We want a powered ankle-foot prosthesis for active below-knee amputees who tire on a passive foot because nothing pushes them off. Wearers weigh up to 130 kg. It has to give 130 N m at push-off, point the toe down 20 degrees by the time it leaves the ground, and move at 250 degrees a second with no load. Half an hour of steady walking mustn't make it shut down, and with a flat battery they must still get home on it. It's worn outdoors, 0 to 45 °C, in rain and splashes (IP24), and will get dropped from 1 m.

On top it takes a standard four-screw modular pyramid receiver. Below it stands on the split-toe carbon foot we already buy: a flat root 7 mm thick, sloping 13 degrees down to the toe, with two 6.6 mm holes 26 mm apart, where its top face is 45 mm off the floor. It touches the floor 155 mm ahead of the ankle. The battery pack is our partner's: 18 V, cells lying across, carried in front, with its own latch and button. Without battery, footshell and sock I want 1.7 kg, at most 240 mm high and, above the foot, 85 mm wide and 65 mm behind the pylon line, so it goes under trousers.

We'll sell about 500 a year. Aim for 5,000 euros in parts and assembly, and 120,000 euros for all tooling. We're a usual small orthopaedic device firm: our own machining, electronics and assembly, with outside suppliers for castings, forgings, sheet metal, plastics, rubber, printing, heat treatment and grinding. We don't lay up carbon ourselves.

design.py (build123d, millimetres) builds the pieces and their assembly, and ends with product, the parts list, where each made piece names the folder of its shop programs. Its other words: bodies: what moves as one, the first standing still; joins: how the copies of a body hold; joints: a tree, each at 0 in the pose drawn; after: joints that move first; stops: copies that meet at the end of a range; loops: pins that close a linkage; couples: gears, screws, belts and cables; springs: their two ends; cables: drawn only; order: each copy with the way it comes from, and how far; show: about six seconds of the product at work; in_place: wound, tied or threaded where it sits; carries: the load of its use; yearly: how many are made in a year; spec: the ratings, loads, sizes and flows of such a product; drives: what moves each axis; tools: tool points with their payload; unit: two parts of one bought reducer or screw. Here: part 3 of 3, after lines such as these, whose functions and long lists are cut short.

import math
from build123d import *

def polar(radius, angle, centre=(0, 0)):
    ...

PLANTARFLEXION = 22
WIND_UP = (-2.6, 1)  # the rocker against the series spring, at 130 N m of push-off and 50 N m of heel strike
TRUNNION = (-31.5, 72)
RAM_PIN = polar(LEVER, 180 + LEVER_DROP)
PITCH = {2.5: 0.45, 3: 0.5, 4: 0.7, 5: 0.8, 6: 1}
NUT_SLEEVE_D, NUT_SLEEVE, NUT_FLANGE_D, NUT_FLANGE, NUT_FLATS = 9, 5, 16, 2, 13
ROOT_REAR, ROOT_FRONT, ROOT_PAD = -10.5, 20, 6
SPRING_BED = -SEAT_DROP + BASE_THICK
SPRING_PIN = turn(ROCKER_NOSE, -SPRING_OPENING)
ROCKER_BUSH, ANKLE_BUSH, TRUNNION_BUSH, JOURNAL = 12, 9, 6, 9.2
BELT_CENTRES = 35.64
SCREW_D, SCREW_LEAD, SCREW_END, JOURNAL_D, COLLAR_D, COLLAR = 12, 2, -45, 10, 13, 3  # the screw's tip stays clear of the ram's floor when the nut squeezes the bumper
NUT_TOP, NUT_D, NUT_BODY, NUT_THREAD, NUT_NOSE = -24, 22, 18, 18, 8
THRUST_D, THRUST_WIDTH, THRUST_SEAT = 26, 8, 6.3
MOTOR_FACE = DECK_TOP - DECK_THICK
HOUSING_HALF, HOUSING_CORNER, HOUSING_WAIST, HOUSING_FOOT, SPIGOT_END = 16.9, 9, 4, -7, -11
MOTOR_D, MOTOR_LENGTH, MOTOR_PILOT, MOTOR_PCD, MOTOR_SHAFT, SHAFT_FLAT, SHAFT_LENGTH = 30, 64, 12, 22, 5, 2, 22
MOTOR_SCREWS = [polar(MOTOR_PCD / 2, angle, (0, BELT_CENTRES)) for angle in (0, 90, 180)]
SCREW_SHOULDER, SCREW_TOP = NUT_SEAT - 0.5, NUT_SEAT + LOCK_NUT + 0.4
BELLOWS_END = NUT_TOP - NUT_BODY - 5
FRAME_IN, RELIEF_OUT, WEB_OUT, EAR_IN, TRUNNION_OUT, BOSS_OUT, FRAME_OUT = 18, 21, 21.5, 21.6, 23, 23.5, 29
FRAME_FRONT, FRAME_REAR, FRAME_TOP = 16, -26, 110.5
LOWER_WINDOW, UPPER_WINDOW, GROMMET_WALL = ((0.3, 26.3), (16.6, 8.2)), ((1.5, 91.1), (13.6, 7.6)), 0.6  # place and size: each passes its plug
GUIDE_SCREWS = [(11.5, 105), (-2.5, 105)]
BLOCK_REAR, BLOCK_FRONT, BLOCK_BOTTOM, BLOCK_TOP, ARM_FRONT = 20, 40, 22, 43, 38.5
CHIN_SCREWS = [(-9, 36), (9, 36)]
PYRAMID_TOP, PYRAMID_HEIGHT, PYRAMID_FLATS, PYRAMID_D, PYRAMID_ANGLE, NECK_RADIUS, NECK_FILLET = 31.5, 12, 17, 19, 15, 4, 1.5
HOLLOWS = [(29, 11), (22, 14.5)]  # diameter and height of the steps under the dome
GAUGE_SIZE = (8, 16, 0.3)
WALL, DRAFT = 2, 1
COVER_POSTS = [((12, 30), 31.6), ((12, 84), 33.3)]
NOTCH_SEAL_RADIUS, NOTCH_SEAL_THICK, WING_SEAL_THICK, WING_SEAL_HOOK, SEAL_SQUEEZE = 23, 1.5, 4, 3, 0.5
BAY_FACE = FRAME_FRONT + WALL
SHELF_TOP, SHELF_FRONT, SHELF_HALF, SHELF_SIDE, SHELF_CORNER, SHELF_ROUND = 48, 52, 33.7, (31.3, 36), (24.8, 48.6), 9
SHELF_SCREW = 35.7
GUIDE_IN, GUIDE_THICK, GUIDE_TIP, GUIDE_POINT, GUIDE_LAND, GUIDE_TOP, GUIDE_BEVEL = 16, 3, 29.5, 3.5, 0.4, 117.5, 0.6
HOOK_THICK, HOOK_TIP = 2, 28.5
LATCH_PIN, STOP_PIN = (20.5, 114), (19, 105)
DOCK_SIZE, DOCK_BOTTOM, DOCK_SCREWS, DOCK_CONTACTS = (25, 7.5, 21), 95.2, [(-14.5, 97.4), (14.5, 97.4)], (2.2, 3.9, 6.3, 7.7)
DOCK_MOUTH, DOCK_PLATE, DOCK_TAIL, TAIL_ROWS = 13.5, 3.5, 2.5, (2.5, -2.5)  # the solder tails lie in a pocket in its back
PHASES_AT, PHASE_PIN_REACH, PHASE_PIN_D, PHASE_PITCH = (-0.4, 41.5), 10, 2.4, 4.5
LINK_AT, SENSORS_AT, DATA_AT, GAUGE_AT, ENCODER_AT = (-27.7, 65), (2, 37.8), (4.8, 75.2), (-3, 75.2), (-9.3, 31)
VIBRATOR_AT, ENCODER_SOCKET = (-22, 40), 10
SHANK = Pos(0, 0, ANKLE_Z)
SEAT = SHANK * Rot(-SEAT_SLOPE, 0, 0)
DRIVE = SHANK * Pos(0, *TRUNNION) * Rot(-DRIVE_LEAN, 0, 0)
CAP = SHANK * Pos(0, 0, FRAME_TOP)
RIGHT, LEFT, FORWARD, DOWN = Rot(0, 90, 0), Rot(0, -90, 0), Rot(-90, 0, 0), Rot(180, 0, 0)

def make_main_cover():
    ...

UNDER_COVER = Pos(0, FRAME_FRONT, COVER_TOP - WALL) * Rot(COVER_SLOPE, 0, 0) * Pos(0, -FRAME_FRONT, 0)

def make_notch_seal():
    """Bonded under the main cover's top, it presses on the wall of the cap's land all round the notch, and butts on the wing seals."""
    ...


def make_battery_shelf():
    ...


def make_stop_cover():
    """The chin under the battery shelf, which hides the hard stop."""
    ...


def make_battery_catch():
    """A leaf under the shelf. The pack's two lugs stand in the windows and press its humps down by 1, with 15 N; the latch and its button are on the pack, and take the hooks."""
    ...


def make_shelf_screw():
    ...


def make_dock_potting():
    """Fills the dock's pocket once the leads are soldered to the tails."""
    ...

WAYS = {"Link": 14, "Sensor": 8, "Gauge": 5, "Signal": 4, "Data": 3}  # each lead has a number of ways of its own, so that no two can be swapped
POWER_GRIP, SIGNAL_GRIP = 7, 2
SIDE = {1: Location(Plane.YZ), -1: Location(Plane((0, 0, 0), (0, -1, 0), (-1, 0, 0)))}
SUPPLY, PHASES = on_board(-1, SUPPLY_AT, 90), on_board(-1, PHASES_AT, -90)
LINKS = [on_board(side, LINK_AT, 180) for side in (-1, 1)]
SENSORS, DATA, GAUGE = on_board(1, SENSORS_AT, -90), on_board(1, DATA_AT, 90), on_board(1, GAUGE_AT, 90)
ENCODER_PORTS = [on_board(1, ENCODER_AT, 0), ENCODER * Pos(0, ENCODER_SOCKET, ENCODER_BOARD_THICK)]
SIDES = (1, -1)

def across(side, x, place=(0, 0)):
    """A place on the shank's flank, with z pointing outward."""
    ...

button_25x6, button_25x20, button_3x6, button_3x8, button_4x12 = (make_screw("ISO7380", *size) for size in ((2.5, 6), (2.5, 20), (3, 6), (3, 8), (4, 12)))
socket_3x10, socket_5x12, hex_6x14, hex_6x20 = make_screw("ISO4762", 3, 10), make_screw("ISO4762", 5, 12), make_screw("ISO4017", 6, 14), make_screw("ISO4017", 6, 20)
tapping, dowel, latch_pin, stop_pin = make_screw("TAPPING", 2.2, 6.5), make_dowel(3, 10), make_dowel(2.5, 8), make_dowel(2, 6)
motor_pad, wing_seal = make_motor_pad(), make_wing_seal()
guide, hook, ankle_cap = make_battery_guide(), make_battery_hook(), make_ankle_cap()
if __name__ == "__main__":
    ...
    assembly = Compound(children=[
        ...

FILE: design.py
        SHANK * Pos(0, BAY_FACE + DOCK_PLATE, DOCK_BOTTOM + DOCK_MOUTH) * make_dock_potting(),  # Dock potting-1
        *[SHANK * Pos(x, BAY_FACE + 1, z) * FORWARD * tapping for x, z in DOCK_SCREWS],  # Dock screw
        *[SHANK * Pos(x, 0, 0) * SIDE[1] * guide for x in (GUIDE_IN, -GUIDE_IN - GUIDE_THICK)],  # Battery guide
        *[SHANK * Pos(x, 0, 0) * SIDE[1] * hook for x in (RELIEF_OUT - HOOK_THICK, -RELIEF_OUT)],  # Battery hook
        *[across(side, GUIDE_IN + 0.2, LATCH_PIN) * latch_pin for side in SIDES],  # Latch pin
        *[across(side, GUIDE_IN + 0.7, STOP_PIN) * stop_pin for side in SIDES],  # Hook pin
        *[across(side, FRAME_OUT - 3, at) * socket_3x10 for side in SIDES for at in GUIDE_SCREWS],  # Guide screw, thread lock
        SHANK * Pos(0, 0, BLOCK_TOP) * make_battery_catch(),  # Battery catch-1
        SHANK * make_stop_cover(),  # Stop cover-1
        *[SHANK * Pos(x, BLOCK_FRONT + WALL, z) * FORWARD * button_3x6 for x, z in CHIN_SCREWS],  # Stop cover screw
        SHANK * Pos(0, 0, SHELF_TOP - WALL) * make_battery_shelf(),  # Battery shelf-1
        SHANK * Pos(0, SHELF_SCREW, SHELF_TOP) * make_shelf_screw(),  # Shelf screw-1
        *[SHANK * Pos(0, FRAME_FRONT - WING_SEAL_THICK * (side < 0), 0) * Rot(0, 0, 90 - 90 * side) * Rot(90, 0, 0) * wing_seal for side in SIDES],  # Wing seal
        SHANK * UNDER_COVER * Pos(0, 0, -NOTCH_SEAL_THICK) * make_notch_seal(),  # Notch seal-1
        SHANK * make_main_cover(),  # Main cover-1
        *[across(side, x + WALL + 0.1, at) * button_3x8 for side in SIDES for at, x in COVER_POSTS],  # Cover screw
    ])


def copies(name, *numbers):
    return [f"{name}-{number}" for number in numbers]


def spot(place, *point):
    return [round(v, 3) for v in (place * Pos(*point)).position]


def way(place, *direction):
    return [round(v, 5) for v in (place * Pos(*direction)).position - place.position]


def made(name, material, finish, **more):
    return {name: {"folder": name.lower().replace(" ", "_"), "material": material, "finish": finish, **more}}


def bought(name, what, **more):
    return {name: {"bought": what, **more}}


def thread(male, d, pitch, start, end):
    return {"male": male, "d": d, "pitch": pitch, "from": list(start), "to": list(end)}


def put(names, direction=None, travel=40):
    names = [names] if isinstance(names, str) else names
    return {"put": names, "from": direction, "travel": travel} if direction else {"put": names}


def lead(d, finish, *points):
    """A cable through (body, place, direction) points; places are measured from the ankle axis."""
    return {"d": d, "finish": finish, "through": [[body, spot(SHANK, *at), list(heading)] for body, at, heading in points]}

def motor_lead(d, finish, plug, rise, angle, crest):
    """From a plug down through the lower window, up at y = rise between web and motor, and in a service loop to the motor's lower end at this angle."""
    side, bend, foot = math.copysign(1, plug[0]), 3.3 * d, 24.6
    gap, end, leg = side * (FRAME_IN + MOTOR_D / 2) / 2, polar(MOTOR_D / 2 - 0.2, angle), polar(MOTOR_D / 2 + bend, angle)
    return lead(d, finish, ("shank", plug, DOWN_WAY), ("shank", (*plug[:2], foot + bend), DOWN_WAY), ("shank", ((plug[0] + gap) / 2, (plug[1] + rise) / 2, foot), (gap - plug[0], rise - plug[1], 0)),
                ("shank", (gap, rise, foot + bend), UP), ("shank", ((3 * gap + leg[0]) / 4, (rise + leg[1]) / 2, crest), (leg[0] - gap, leg[1] - rise, 0)),
                ("drive", (*leg, foot + d + bend), DOWN_WAY), ("drive", (*end, foot + d), (-end[0], -end[1], 0)))


# At 50 HRC, tumbled and polished, the leaf swings between 590 and -230 MPa in each step: 0.7 of what it bears without end. Under the clamp, the edges of its holes see 430 at most.
SPRING_STEEL = "stainless steel 420"
# Aged at 510 C (H950) it has about 49 HRC and yields at 1,500 MPa; the polished neck sees 680 in its corners at push-off, and 1,070 with the heaviest wearer on the toe.
PYRAMID_STEEL = "stainless steel Custom 465"
ALLOY, HARD_STAINLESS, SHELL = "aluminium 7075-T6", "stainless steel 420", "PC-ABS"
BLACK, STEEL = "#20242a plastic", "stainless steel"
CARBON_FOOT = "Ossur LP Vari-Flex carbon foot, size 27, category 8"
MOTOR = "brushless motor 30 x 64, 4-pole, 18 V 200 W, 980 rpm/V, 0.12 N m rated, 0.76 N m peak, with sealed encoder, Hall sensors and thermistor"
BALL_SCREW = "ball screw 12 x 2 with nut of 8 ball turns, 6 kN dynamic, machined ends"  # 3.5 kN at push-off: some 2.8 million steps
THRUST = "angular contact ball bearing 7000 B, 40 degree, 10 x 26 x 8"  # an opposed pair; 3.5 kN of pull count as 0.9 against 2.15 kN static
DOCK = "battery dock connector, 8 way, 18 V 30 A"
OUT = {1: [1, 0, 0], -1: [-1, 0, 0]}
UP, DOWN_WAY, AHEAD, BEHIND = [0, 0, 1], [0, 0, -1], [0, 1, 0], [0, -1, 0]
SEAT_UP, SEAT_DOWN, SEAT_AHEAD, DRIVE_UP, DRIVE_DOWN = way(SEAT, 0, 0, 1), way(SEAT, 0, 0, -1), way(SEAT, 0, 1, 0), way(DRIVE, 0, 0, 1), way(DRIVE, 0, 0, -1)
FRAMES = {1: "Right frame-1", -1: "Left frame-1"}
NUMBER = {1: 1, -1: 2}
PLUGS = [("Supply", 1, "Power board-1", SUPPLY), ("Phase", 1, "Power board-1", PHASES), ("Link", 1, "Power board-1", LINKS[0]), ("Link", 2, "Control board-1", LINKS[1]), ("Sensor", 1, "Control board-1", SENSORS),
         ("Data", 1, "Control board-1", DATA), ("Signal", 1, "Control board-1", ENCODER_PORTS[0]), ("Signal", 2, "Encoder board-1", ENCODER_PORTS[1]), ("Gauge", 1, "Control board-1", GAUGE)]
SEALED = ("Supply", "Data", "Gauge")  # the plugs that face up
SEALANTS = [f"{kind} plug sealant-1" for kind in SEALED]


def board_steps(board, outward):
    return [put(board), put([f"{kind} socket-{k}" for kind, k, on, place in PLUGS if on == board], outward, 10)]


def plug_steps(board):
    return [put(f"{kind} plug-{k}", way(place, 0, 1, 0), 7 if kind in ("Supply", "Phase") else 3.5) for kind, k, on, place in PLUGS if on == board]


def frame_steps(side):
    k = NUMBER[side]
    return [put(FRAMES[side]), put([f"Ankle bush-{k}", f"Trunnion bush-{k}"], OUT[-side], 15), put([f"{name} grommet-{k}" for name in ("Lower", "Upper")], OUT[side], 15)]


def guide_steps(side):
    k = NUMBER[side]
    return [{"group": f"guide {k}", "steps": [put(f"Battery guide-{k}"), put(f"Battery hook-{k}", OUT[side], 10), put([f"Latch pin-{k}", f"Hook pin-{k}"], OUT[side], 12)]},
            put(f"@guide {k}", AHEAD, 40), put(copies("Guide screw, thread lock", 2 * k - 1, 2 * k), OUT[side], 20)]


product = {
    "name": "Powered ankle-foot prosthesis",
    "yearly": 500,
    "pieces": {
        **made("Series spring", SPRING_STEEL, "#1e1e1c paint"), **made("Spring clamp", ALLOY, "aluminium"),
        **made("Heel wedge", "rubber EPDM", "dark grey rubber"),
        **made("Foot bracket", ALLOY, "aluminium"), **made("Rocker", ALLOY, "aluminium"), **made("Stop bridge", ALLOY, "aluminium"),
        **made("Stop pad", "TPU", "black rubber"), **made("End bumper", "rubber NBR", "black rubber"), **made("Bellows", "rubber NBR", "black rubber"),
        **made("Axle", HARD_STAINLESS, STEEL), **made("Magnet holder", ALLOY, "aluminium"), **made("Clevis pin", HARD_STAINLESS, STEEL), **made("Trunnion pin", HARD_STAINLESS, STEEL),
        **made("Ram", ALLOY, "aluminium"), **made("Drive housing", ALLOY, "aluminium"), **made("Bearing retainer", ALLOY, "aluminium"),
        **made("Screw pulley", ALLOY, "aluminium"), **made("Motor pulley", ALLOY, "aluminium"), **made("Belt cap", SHELL, BLACK), **made("Splash guard", "PC", BLACK),
        **made("Right frame", ALLOY, "aluminium"), **made("Left frame", ALLOY, "aluminium"), **made("Stop block", ALLOY, "aluminium"), **made("Pyramid cap", PYRAMID_STEEL, STEEL),
        **made("Main cover", SHELL, "#16191e plastic"), **made("Bay wall", SHELL, "#2b2e32 plastic"), **made("Battery shelf", SHELL, "#272c33 plastic"), **made("Stop cover", SHELL, BLACK), **made("Ankle cap", SHELL, BLACK),
        **made("Battery catch", "stainless spring steel 301", STEEL, flexible=True), **made("Battery guide", "stainless steel 304", STEEL), **made("Battery hook", "stainless steel 304", STEEL),
        **made("Power board", "FR4", "green"), **made("Control board", "FR4", "green"), **made("Encoder board", "FR4", "green"), **made("Thermal pad", "silicone", "grey rubber"),
        **made("Motor pad", "silicone", "grey rubber"), **made("Notch seal", "rubber EPDM", "black rubber"), **made("Wing seal", "rubber EPDM", "black rubber"),
        **bought("Foot plate", f"{CARBON_FOOT}: split-toe plate", finish="#41444a plastic", material="carbon fibre laminate", grams=100),
        **bought("Heel plate", f"{CARBON_FOOT}: heel plate", finish="#33363b plastic", material="carbon fibre laminate", grams=70),
        **bought("Foot nut", f"{CARBON_FOOT}: sleeve nut M6", finish=STEEL, material="stainless steel 304", grams=3.8, threads=[thread(False, 6, 1, (0, 0, NUT_SLEEVE), (0, 0, -NUT_FLANGE))]),
        **bought("Motor", MOTOR, finish=STEEL, grams=235, threads=[thread(False, 3, 0.5, (x, y - BELT_CENTRES, 0), (x, y - BELT_CENTRES, -5)) for x, y in MOTOR_SCREWS]),
        **bought("Motor rotor", MOTOR, finish=STEEL, grams=80),
        **bought("Ball screw", BALL_SCREW, finish="steel", grams=63, threads=[thread(True, 8, 1, (0, 0, SCREW_SHOULDER), (0, 0, SCREW_TOP))]),
        **bought("Ball nut", BALL_SCREW, finish="steel", grams=44, threads=[thread(True, NUT_THREAD, 1, (0, 0, -NUT_BODY), (0, 0, -NUT_BODY - NUT_NOSE))]),
        **bought("Belt", "toothed belt HTD 147-3M-09, 3 mm pitch", finish="black rubber", material="rubber", grams=4),
        **bought("Thrust bearing inner", THRUST, finish="steel", grams=6), **bought("Thrust bearing outer", THRUST, finish="steel", grams=13),
        # Under a load that reverses, such a lining bears 18 MPa for three million steps. At 130 N m the trunnions see 17, the ram's eye 19, the spring's and the rocker 17; on the stop the ankle sees 16.
        **{f"{name} bush": {"bought": f"flanged PTFE-lined plain bush 18 x 20 x {length}", "finish": "bronze", "material": "phosphor bronze", "grams": grams}
           for name, length, grams in (("Ankle", ANKLE_BUSH, 5.5), ("Rocker", ROCKER_BUSH, 7), ("Trunnion", TRUNNION_BUSH, 4.1))},
        **bought("Eye bush", "PTFE-lined plain bush 12 x 14 x 15", finish="bronze", material="phosphor bronze", grams=4.8),
        **bought("Pulley key", "parallel key DIN 6885 A 3 x 3 x 8", finish="steel", grams=0.5), **bought("Pin clip", "DIN6799 8"),
        **bought("Lock nut, thread lock", "ISO4032 M8x1"),  # with this fine pitch it is sold as ISO 8673
        **{f"{name} grommet": {"bought": "oval rubber grommet {} x {}".format(*window[1]), "finish": "black rubber", "material": "rubber", "grams": 0.1} for name, window in (("Lower", LOWER_WINDOW), ("Upper", UPPER_WINDOW))},
        **bought("Strain gauge", "full-bridge foil strain gauge 16 x 8, 1 kohm, encapsulated, with screened lead", finish="#b5762e plastic", grams=0.1),
        **bought("Encoder magnet", "MAGNET 6x2.5"), **bought("Vibration motor", "coin vibration motor 10 x 2.7, 3 V 80 mA", finish=STEEL, grams=1),
        **bought("Dock connector", DOCK, finish="#39414f plastic", material="PBT-GF30", grams=5), **bought("Dock contacts", DOCK, finish="gold", grams=1.5),
        **{name: {"bought": "soft polyurethane potting compound, thixotropic", "finish": "grey rubber", "material": "polyurethane"} for name in ("Dock potting", *(f"{kind} plug sealant" for kind in SEALED))},
        **bought("Supply socket", "XT30PW-M board socket, 30 A", finish="yellow plastic", grams=1.5), **bought("Supply plug", "XT30U-F plug, 30 A", finish="yellow plastic", grams=1.2),
        **bought("Phase socket", "keyed 3-way board socket, 3 mm gold bullets, 50 A", finish="yellow plastic", grams=2.8), **bought("Phase plug", "keyed 3-way plug, 3 mm gold bullets, 50 A", finish="yellow plastic", grams=2.2),
        **{f"{kind} {half}": {"bought": f"JST SH {half}, {ways} way", "finish": "white plastic", "grams": 0.03 * ways} for kind, ways in WAYS.items() for half in ("socket", "plug")},
        **bought("Foot washer", "wide washer ISO 7093 M6, stainless", finish=STEEL, material="stainless steel 304", grams=2.8),
        **bought("Heel bolt, thread lock", "ISO4017 M6x14", finish=STEEL), **bought("Foot bolt, thread lock", "ISO4017 M6x20", finish=STEEL),
        **bought("Spring screw, thread lock", "ISO10642 M5x20"), **bought("Pyramid screw, thread lock", "ISO4762 M5x12"), **bought("Block screw, thread lock", "ISO7380 M4x12"),
        **bought("Guide screw, thread lock", "ISO4762 M3x10"),
        **bought("Motor screw, thread lock", "ISO7380 M3x6"), **bought("Pulley set screw, thread lock", "ISO4026 M3x5"),
        **bought("Bridge screw, thread lock", "ISO10642 M2.5x12"), **bought("Retainer screw, thread lock", "ISO10642 M2.5x8"), **bought("Board screw, thread lock", "ISO7380 M2.5x6"), **bought("Belt cap screw", "ISO7380 M2.5x20"),
        **{name: {"bought": size, "finish": "blackened steel"} for name, size in (("Cover screw", "ISO7380 M3x8"), ("Stop cover screw", "ISO7380 M3x6"), ("Ankle cap screw", "ISO7380 M2.5x6"),
                                                                                  ("Wall screw", "ISO10642 M2.5x8"), ("Dock screw", "TAPPING 2.2x6.5"))},
        **bought("Shelf screw", "countersunk cross-recess screw ISO 7046 M2.5 x 10", finish="blackened steel", grams=0.4, threads=[thread(True, 2.5, PITCH[2.5], (0, 0, -1.55), (0, 0, -10))]),
        **bought("Dowel", "hardened dowel pin ISO 8734 3 x 10", finish="steel", grams=0.55), **bought("Latch pin", "ISO2338 2.5x8", finish=STEEL), **bought("Hook pin", "ISO2338 2x6", finish=STEEL),
    },
    "bodies": {
        "foot": [],
        "rocker": ["Rocker-1", "Eye bush-2", *copies("Clevis pin", 1, 2), *copies("Pin clip", 1, 2), *copies("Rocker bush", 1, 2)],
        "shank": [*FRAMES.values(), "Stop block-1", "Stop pad-1", "Pyramid cap-1", "Main cover-1", "Bay wall-1", "Battery shelf-1", "Shelf screw-1", "Stop cover-1", "Battery catch-1", "Dock connector-1", "Dock contacts-1",
                  "Notch seal-1", "Dock potting-1", *SEALANTS, *copies("Wing seal", 1, 2),
                  "Power board-1", "Control board-1", "Encoder board-1", "Thermal pad-1", "Vibration motor-1", "Strain gauge-1", *(f"{kind} {half}-{k}" for kind, k, board, place in PLUGS for half in ("socket", "plug")),
                  *(copy for name in ("Ankle bush", "Trunnion bush", "Lower grommet", "Upper grommet", "Ankle cap", "Battery guide", "Battery hook", "Latch pin", "Hook pin", "Dock screw", "Stop cover screw") for copy in copies(name, 1, 2)),
                  *(copy for name in ("Block screw, thread lock", "Pyramid screw, thread lock", "Ankle cap screw", "Wall screw", "Guide screw, thread lock", "Cover screw") for copy in copies(name, 1, 2, 3, 4)),
                  *copies("Dowel", *range(1, 7)), *copies("Board screw, thread lock", *range(1, 7))],
        "drive": ["Drive housing-1", "Bearing retainer-1", "Motor-1", "Splash guard-1", "Belt-1", "Belt cap-1", "Belt cap screw-1", "End bumper-1", "Bellows-1", *copies("Trunnion pin", 1, 2), *copies("Thrust bearing outer", 1, 2),
                  *copies("Retainer screw, thread lock", 1, 2, 3, 4), *copies("Motor screw, thread lock", 1, 2, 3), *copies("Motor pad", 1, 2)],
        "ram": ["Ram-1", "Eye bush-1", "Ball nut-1"],
        "screw": ["Ball screw-1", "Screw pulley-1", "Pulley key-1", "Lock nut, thread lock-1", *copies("Thrust bearing inner", 1, 2)],
        "rotor": ["Motor rotor-1", "Motor pulley-1", "Pulley set screw, thread lock-1"],
    },
    "joins": [
        ["Heel wedge-1", "Heel plate-1", "glue"], ["Stop pad-1", "Stop block-1", "glue"], ["End bumper-1", "Drive housing-1", "glue"],
        ["Encoder board-1", "Ankle cap-1", "glue"], ["Vibration motor-1", "Control board-1", "glue"], ["Strain gauge-1", "Pyramid cap-1", "glue"],
        ["Splash guard-1", "Motor-1", "glue"], ["Motor pulley-1", "Motor rotor-1", "glue"],
        ["Axle-1", "Foot bracket-1", "press"], ["Magnet holder-1", "Axle-1", "glue"], ["Encoder magnet-1", "Magnet holder-1", "glue"],
        ["Notch seal-1", "Main cover-1", "glue"], *([seal, "Pyramid cap-1", "glue"] for seal in copies("Wing seal", 1, 2)),
        ["Dock potting-1", "Dock connector-1", "glue"], *([sealant, f"{kind} plug-1", "glue"] for kind, sealant in zip(SEALED, SEALANTS)),
        ["Thermal pad-1", "Left frame-1", "glue"], *([pad, "Motor-1", "glue"] for pad in copies("Motor pad", 1, 2)),  # they stick by their own tack, and are squeezed
        ["Bellows-1", "Drive housing-1", "glue"],  # the lower cuff is bonded to the ram in the same way
        ["Eye bush-1", "Ram-1", "press"], ["Eye bush-2", "Rocker-1", "press"], *([f"Pin clip-{k}", f"Clevis pin-{k}", "snap"] for k in (1, 2)),
        ["Ball nut-1", "Ram-1", "glue"],  # it is screwed in with thread lock, and comes apart warm
        *([f"{name}-{NUMBER[side]}", host, "press"] for side in SIDES for name, host in (
            ("Rocker bush", "Rocker-1"), ("Trunnion pin", "Drive housing-1"), ("Ankle bush", FRAMES[side]), ("Trunnion bush", FRAMES[side]),
            *((pin, f"Battery {plate}-{NUMBER[side]}") for pin, plate in (("Latch pin", "guide"), ("Hook pin", "guide"), ("Hook pin", "hook"))))),
        *([f"{name} grommet-{NUMBER[side]}", FRAMES[side], "glue"] for side in SIDES for name in ("Lower", "Upper")),
        *([dowel, "Stop block-1", "press"] for dowel in copies("Dowel", 1, 2, 3, 4)), ["Dowel-5", FRAMES[1], "press"], ["Dowel-6", FRAMES[-1], "press"],
        # The plugs hold by the friction of their contacts, and are pulled by hand
        *(join for kind, k, board, place in PLUGS for join in ([f"{kind} socket-{k}", board, "solder"], [f"{kind} plug-{k}", f"{kind} socket-{k}", "press"])),
    ],
    # The drive sets the shank against the rocker; against the foot the shank stands at that angle plus the spring's wind-up.
    # On the stop, the wearer's weight bends the foot plate by some 7 degrees more, which is no joint here
    "joints": [
        {"name": "series spring", "type": "hinge", "on": "foot", "moves": "rocker", "at": spot(SHANK, 0, 0, 0), "axis": OUT[1], "range": list(WIND_UP), "after": {"ankle": 10}},
        {"name": "ankle", "type": "hinge", "on": "rocker", "moves": "shank", "at": spot(SHANK, 0, 0, 0), "axis": OUT[1], "range": [0, PLANTARFLEXION]},
        {"name": "trunnion", "type": "hinge", "on": "shank", "moves": "drive", "at": spot(SHANK, 0, *TRUNNION), "axis": OUT[1]},
        {"name": "stroke", "type": "slide", "on": "drive", "moves": "ram", "at": spot(DRIVE, 0, 0, NUT_TOP), "axis": DRIVE_UP},
        {"name": "screw", "type": "hinge", "on": "drive", "moves": "screw", "at": spot(DRIVE, 0, 0, THRUST_SEAT + THRUST_WIDTH), "axis": DRIVE_UP},
        {"name": "motor", "type": "hinge", "on": "drive", "moves": "rotor", "at": spot(DRIVE, 0, BELT_CENTRES, MOTOR_FACE), "axis": DRIVE_UP},
    ],
    "loops": [{"between": ["ram", "rocker"], "at": spot(SHANK, 0, *RAM_PIN), "axis": OUT[1]}],
    "couples": [
        {"follows": "screw", "drive": "stroke", "ratio": -360 / SCREW_LEAD, "between": ["Ball screw-1", "Ball nut-1"], "unit": True},
        {"follows": "motor", "drive": "screw", "between": ["Motor pulley-1", "Screw pulley-1"], "belt": "Belt-1"},
    ],
    "springs": [{"copy": "Series spring-1", "from": ["foot", spot(SEAT, 0, ROOT_REAR, SPRING_BED + ROOT_PAD / 2)], "to": ["rocker", spot(SEAT, 0, *SPRING_PIN)]},
                # The bellows has a cuff on either body and folds up like a spring, but with next to no force
                {"copy": "Bellows-1", "from": ["drive", spot(DRIVE, 0, 0, HOUSING_FOOT)], "to": ["ram", spot(DRIVE, 0, 0, BELLOWS_END)]}],
    "stops": [{"joint": "ankle", "at": 0, "between": ["Stop pad-1", "Stop bridge-1"]}],
    # 353 to 1 at 92 %: belt 36 to 12, lead 2, lever 37.5. The peak is 0.40 N m at the motor and 70 N on the belt. The speed is that without load.
    # Level walking, with 115 N m at push-off, asks 36 N m rms and leaves 11 W in the winding; 130 N m in every stride ask 41 and leave 14 W.
    # The two pads lead that into the frames at 1 K/W, and covers, ears and pylon shed it at some 2.2 K/W: in air of 45 C the frames reach 80 C and the winding 100, of 155 allowed.
    "drives": [{"joint": "ankle", "by": ["Motor-1", "Motor rotor-1"], "rated": 39, "peak": 130, "speed": 300}],
    "tools": [{"on": "Pyramid cap-1", "at": spot(CAP, 0, 0, PYRAMID_TOP), "payload_kg": 130}],
    "carries": [{"on": ["Pyramid cap-1"], "newtons": 1275}],
    # Rails. VBAT: 18 V from the pack through the dock, two thin-wall 16 AWG ETFE leads, XT30 and a 20 A fuse; 3 A mean, held to 20 A at push-off.
    #   +12V: 20 mA for the gate drivers, made on the power board. +3V3: 250 mA, made on the control board from VBAT, which the link brings.
    # Motor: three-phase bridge on the power board, a 50 A plug and three such leads; 41 A for 0.2 s at most, and 13 A rms in the hardest walking, against 12.3 rated without a heat sink; its thermistor guards it.
    #   Three leg shunts read its current both ways. There is no brake: without the pack or the link, the power board shorts the windings by itself, and 50 N m turn the ankle at 20 degrees a second.
    # Motor encoder, Hall sensors and thermistor: sensor lead to the control board. Ankle encoder: a supply pair and an I2C pair to the control board.
    # Pack gauge and button: a three-core data lead from the dock. Its return is the supply's minus, so no motor current can take a thin core.
    # Ankle moment, on the stop too: strain gauge under the pyramid, with four cores and a screen to the control board.
    # Vibration motor: switched on the control board. The off button is on the pack, and pulling the pack cuts the drive.
    "cables": [
        *(lead(1.7, colour, ("shank", (-27.7, y, 83), UP), ("shank", (-24.6, y + 0.3, 88.2), (1, 0.1, 0.8)), ("shank", (-16.8, y + 1, 94.3), (1, 0.2, 0.9)), ("shank", (-13.9, y + 3, z - 6), (0.1, 0.4, 1)),
               ("shank", (-11.8, 13, z - 0.3), (0.4, 1, 0.2)), ("shank", (-x - 0.3, BAY_FACE + 2, z), (slant, 1, 0)))
          for colour, y, x, z, slant in (("red rubber", 3.4, DOCK_CONTACTS[3], DOCK_BOTTOM + DOCK_MOUTH + TAIL_ROWS[1], 0.6), ("black rubber", -1.6, DOCK_CONTACTS[1], DOCK_BOTTOM + DOCK_MOUTH + TAIL_ROWS[0], 1.6))),
        *(motor_lead(1.7, "black rubber", (-27.7, PHASES_AT[0] + k * PHASE_PITCH, PHASES_AT[1] - POWER_GRIP), PHASES_AT[0] + k * PHASE_PITCH, 237 + 9 * k, 39.5 + 3 * k) for k in (-1, 0, 1)),
        lead(1.6, "grey rubber", ("shank", (26.5, DATA_AT[0], DATA_AT[1] + SIGNAL_GRIP), UP), ("shank", (24.2, 4, 87.8), (-1, 0, 1)), ("shank", (16.8, 4.4, 94.3), (-1, 0.2, 0.9)), ("shank", (13.9, 6, 104.5), (-0.1, 0.3, 1)),
             ("shank", (11.8, 13, 110.9), (-0.4, 1, 0.2)), ("shank", (DOCK_CONTACTS[1] + 0.3, BAY_FACE + 2, DOCK_BOTTOM + DOCK_MOUTH + TAIL_ROWS[0]), (-1.6, 1, 0))),
        lead(1.1, "grey rubber", ("shank", (26.5, GAUGE_AT[0], GAUGE_AT[1] + SIGNAL_GRIP), UP), ("shank", (24.2, -2.6, 87.8), (-1, 0.2, 1)), ("shank", (16.8, -1, 94.3), (-1, 0.2, 0.9)), ("shank", (14.2, 0.5, 102), UP),
             ("shank", (13.3, 0.5, 114), (-0.2, 0, 1)), ("shank", (GAUGE_SIZE[0] / 2 - 0.5, 0, FRAME_TOP + HOLLOWS[-1][1] - 0.7), (-1, 0, 0.3))),
        motor_lead(2, "grey rubber", (26.5, SENSORS_AT[0], SENSORS_AT[1] - SIGNAL_GRIP), -5, 300, 39.5),
        *(lead(1.1, "grey rubber", ("shank", (26.5, ENCODER_AT[0] + SIGNAL_GRIP, ENCODER_AT[1] + y), AHEAD), ("shank", (29.3, y, 26), DOWN_WAY), ("shank", (27.8, y, 19.8), DOWN_WAY),
               ("shank", (33.1, y, ENCODER_SOCKET + SIGNAL_GRIP), DOWN_WAY)) for y in (-0.9, 0.9)),
        # The link's cores lie side by side, and dip under the trunnions' seats to pass between frames and cover.
        lead(1.2, "grey rubber", ("shank", (-26.5, LINK_AT[0] - SIGNAL_GRIP, LINK_AT[1]), BEHIND), ("shank", (-23.8, -40, 56), (0.5, -0.8, -0.7)), ("shank", (0, -51, 53), OUT[1]), ("shank", (23.8, -40, 56), (0.5, 0.8, 0.7)),
             ("shank", (26.5, LINK_AT[0] - SIGNAL_GRIP, LINK_AT[1]), AHEAD)),
    ],
    # The motor's plugs pass the lower grommets as the frames close. The dock's leads are threaded in from the bays and soldered to its tails and potted before it is screwed on.
    # All plugs go in once the boards are screwed down; the belt is tensioned before its cap goes on.
    # The spring's screws are left loose until the axle is in. The axle is chilled, and pressed in by a mandrel that sets its depth while a shim backs each cheek.
    "order": [
        put("Foot bracket-1"), put("Series spring-1", SEAT_UP, 70), put("Spring clamp-1", SEAT_UP, 50), put(copies("Spring screw, thread lock", 1, 2, 3, 4), SEAT_DOWN, 25),
        {"group": "rocker", "steps": [put("Rocker-1"), put("Rocker bush-1", OUT[1], 15), put("Rocker bush-2", OUT[-1], 15), put("Eye bush-2", OUT[1], 20)]},
        put("@rocker", SEAT_UP, 50), put("Clevis pin-2", OUT[1], 35), put("Pin clip-2", DOWN_WAY, 12), put("Stop bridge-1", UP, 15), put(copies("Bridge screw, thread lock", 1, 2, 3, 4), UP, 15),
        {"group": "drive", "steps": [
            put("Drive housing-1"), put("Trunnion pin-1", OUT[1], 15), put("Trunnion pin-2", OUT[-1], 15), put("End bumper-1", DRIVE_DOWN, 15),
            *(put([f"Thrust bearing outer-{k}", f"Thrust bearing inner-{k}"], DRIVE_UP, 25) for k in (1, 2)), put(["Ball screw-1", "Ball nut-1"], DRIVE_DOWN, 60), put("Pulley key-1", OUT[1], 25),
            put("Bearing retainer-1", DRIVE_UP, 25), put(copies("Retainer screw, thread lock", 1, 2, 3, 4), DRIVE_UP, 15), put("Screw pulley-1", DRIVE_UP, 25), put("Lock nut, thread lock-1", DRIVE_UP, 10),
            put(["Motor-1", "Motor rotor-1"], DRIVE_DOWN, 90), put(copies("Motor screw, thread lock", 1, 2, 3), DRIVE_UP, 25), put("Belt-1", DRIVE_UP, 20), put("Motor pulley-1", DRIVE_UP, 20), put("Pulley set screw, thread lock-1", OUT[1], 15),
            put("Belt cap-1", DRIVE_UP, 25), put("Belt cap screw-1", DRIVE_UP, 25),
            {"group": "ram", "steps": [put("Ram-1"), put("Eye bush-1", OUT[1], 20)]}, put("@ram", DRIVE_DOWN, 15), put("Bellows-1", DRIVE_DOWN, 85),
            put("Splash guard-1", DRIVE_DOWN, 50), put("Motor pad-1", OUT[1], 15), put("Motor pad-2", OUT[-1], 15)]},
        put("@drive", DRIVE_UP, 40), put("Clevis pin-1", OUT[1], 35), put("Pin clip-1", DOWN_WAY, 12),
        {"group": "block", "steps": [put("Stop block-1"), put(copies("Dowel", 1, 2), OUT[1], 12), put(copies("Dowel", 3, 4), OUT[-1], 12), put("Stop pad-1", DOWN_WAY, 10)]},
        put("@block", UP, 30),
        *(step for side in SIDES for step in (
            {"group": f"frame {NUMBER[side]}", "steps": [*frame_steps(side), put(f"Dowel-{4 + NUMBER[side]}", UP, 12)]}, put(f"@frame {NUMBER[side]}", OUT[side], 30),
            put(copies("Block screw, thread lock", 2 * NUMBER[side] - 1, 2 * NUMBER[side]), OUT[side], 20))),
        put("Axle-1", OUT[1], 65), put("Magnet holder-1", OUT[1], 10), put("Encoder magnet-1", OUT[1], 10),
        {"group": "pyramid", "steps": [put("Pyramid cap-1"), put("Strain gauge-1", DOWN_WAY, 20)]}, put("@pyramid", UP, 20), put(copies("Pyramid screw, thread lock", 1, 2, 3, 4), UP, 20),
        put("Thermal pad-1", OUT[-1], 20), {"group": "power", "steps": board_steps("Power board-1", OUT[-1])}, put("@power", OUT[-1], 20), put(copies("Board screw, thread lock", 4, 5, 6), OUT[-1], 15),
        {"group": "control", "steps": [*board_steps("Control board-1", OUT[1]), put("Vibration motor-1", OUT[1], 10)]}, put("@control", OUT[1], 20), put(copies("Board screw, thread lock", 1, 2, 3), OUT[1], 15),
        {"group": "encoder", "steps": [*board_steps("Encoder board-1", OUT[-1]), *plug_steps("Encoder board-1"), put("Ankle cap-1", OUT[1], 12)]}, put("@encoder", OUT[1], 15), put(copies("Ankle cap screw", 1, 2), OUT[1], 12),
        put("Ankle cap-2", OUT[-1], 15), put(copies("Ankle cap screw", 3, 4), OUT[-1], 12),
        put("Bay wall-1", AHEAD, 30), put(copies("Wall screw", 1, 2, 3, 4), AHEAD, 15),
        {"group": "dock", "steps": [put(["Dock connector-1", "Dock contacts-1"]), {"put": ["Dock potting-1"], "in_place": "poured"}]}, put("@dock", AHEAD, 20), put(copies("Dock screw", 1, 2), AHEAD, 15),
        *plug_steps("Power board-1"), *plug_steps("Control board-1"), {"put": SEALANTS, "in_place": "poured"}, *guide_steps(1), *guide_steps(-1),
        put("Battery catch-1", UP, 15), put("Stop cover-1", AHEAD, 40), put(copies("Stop cover screw", 1, 2), AHEAD, 20),
        {"put": ["Battery shelf-1"], "path": [[0, 0, 10], [0, 40, 0]]}, put("Shelf screw-1", UP, 15),
        put("Wing seal-1", OUT[1], 20), put("Wing seal-2", OUT[-1], 20), {"group": "cover", "steps": [put("Main cover-1"), put("Notch seal-1", DOWN_WAY, 10)]},
        put("@cover", BEHIND, 80), put(copies("Cover screw", 1, 2), OUT[1], 15), put(copies("Cover screw", 3, 4), OUT[-1], 15),
        put("Foot plate-1", SEAT_DOWN, 20), put(copies("Foot washer", 3, 4), SEAT_DOWN, 10), put(copies("Foot bolt, thread lock", 1, 2), SEAT_DOWN, 25),
        {"group": "heel", "steps": [put("Heel plate-1"), put("Heel wedge-1", SEAT_UP, 20), put(copies("Foot nut", 1, 2), SEAT_DOWN, 12)]}, put("@heel", SEAT_DOWN, 25),
        put(copies("Foot washer", 1, 2), SEAT_UP, 6), put(copies("Heel bolt, thread lock", 1, 2), SEAT_UP, 20),
    ],
    "show": [{"move": {"ankle": 8}, "seconds": 0.8}, {"move": {"series spring": WIND_UP[0]}, "seconds": 1.2}, {"move": {"ankle": PLANTARFLEXION, "series spring": 0}, "seconds": 1.4}, {"move": {"ankle": 0}, "seconds": 1.4}],
    # Against rain the top is shut by the notch seal and the wing seals, the dock's tails are potted and the plugs that face up are sealed.
    # Against splashes the main cover has a floor and the motor a guard, which lap and drain; the boards are varnished, the screw has its bellows and the belt its cap.
    "spec": {"grams": 1700, "size": [None, None, 216], "volts": 18, "ip": 24, "use": "worn, outdoor", "celsius": [0, 45], "drop_mm": 1000, "loads": [{"joint": "ankle", "newton_metres": 130}]},
}
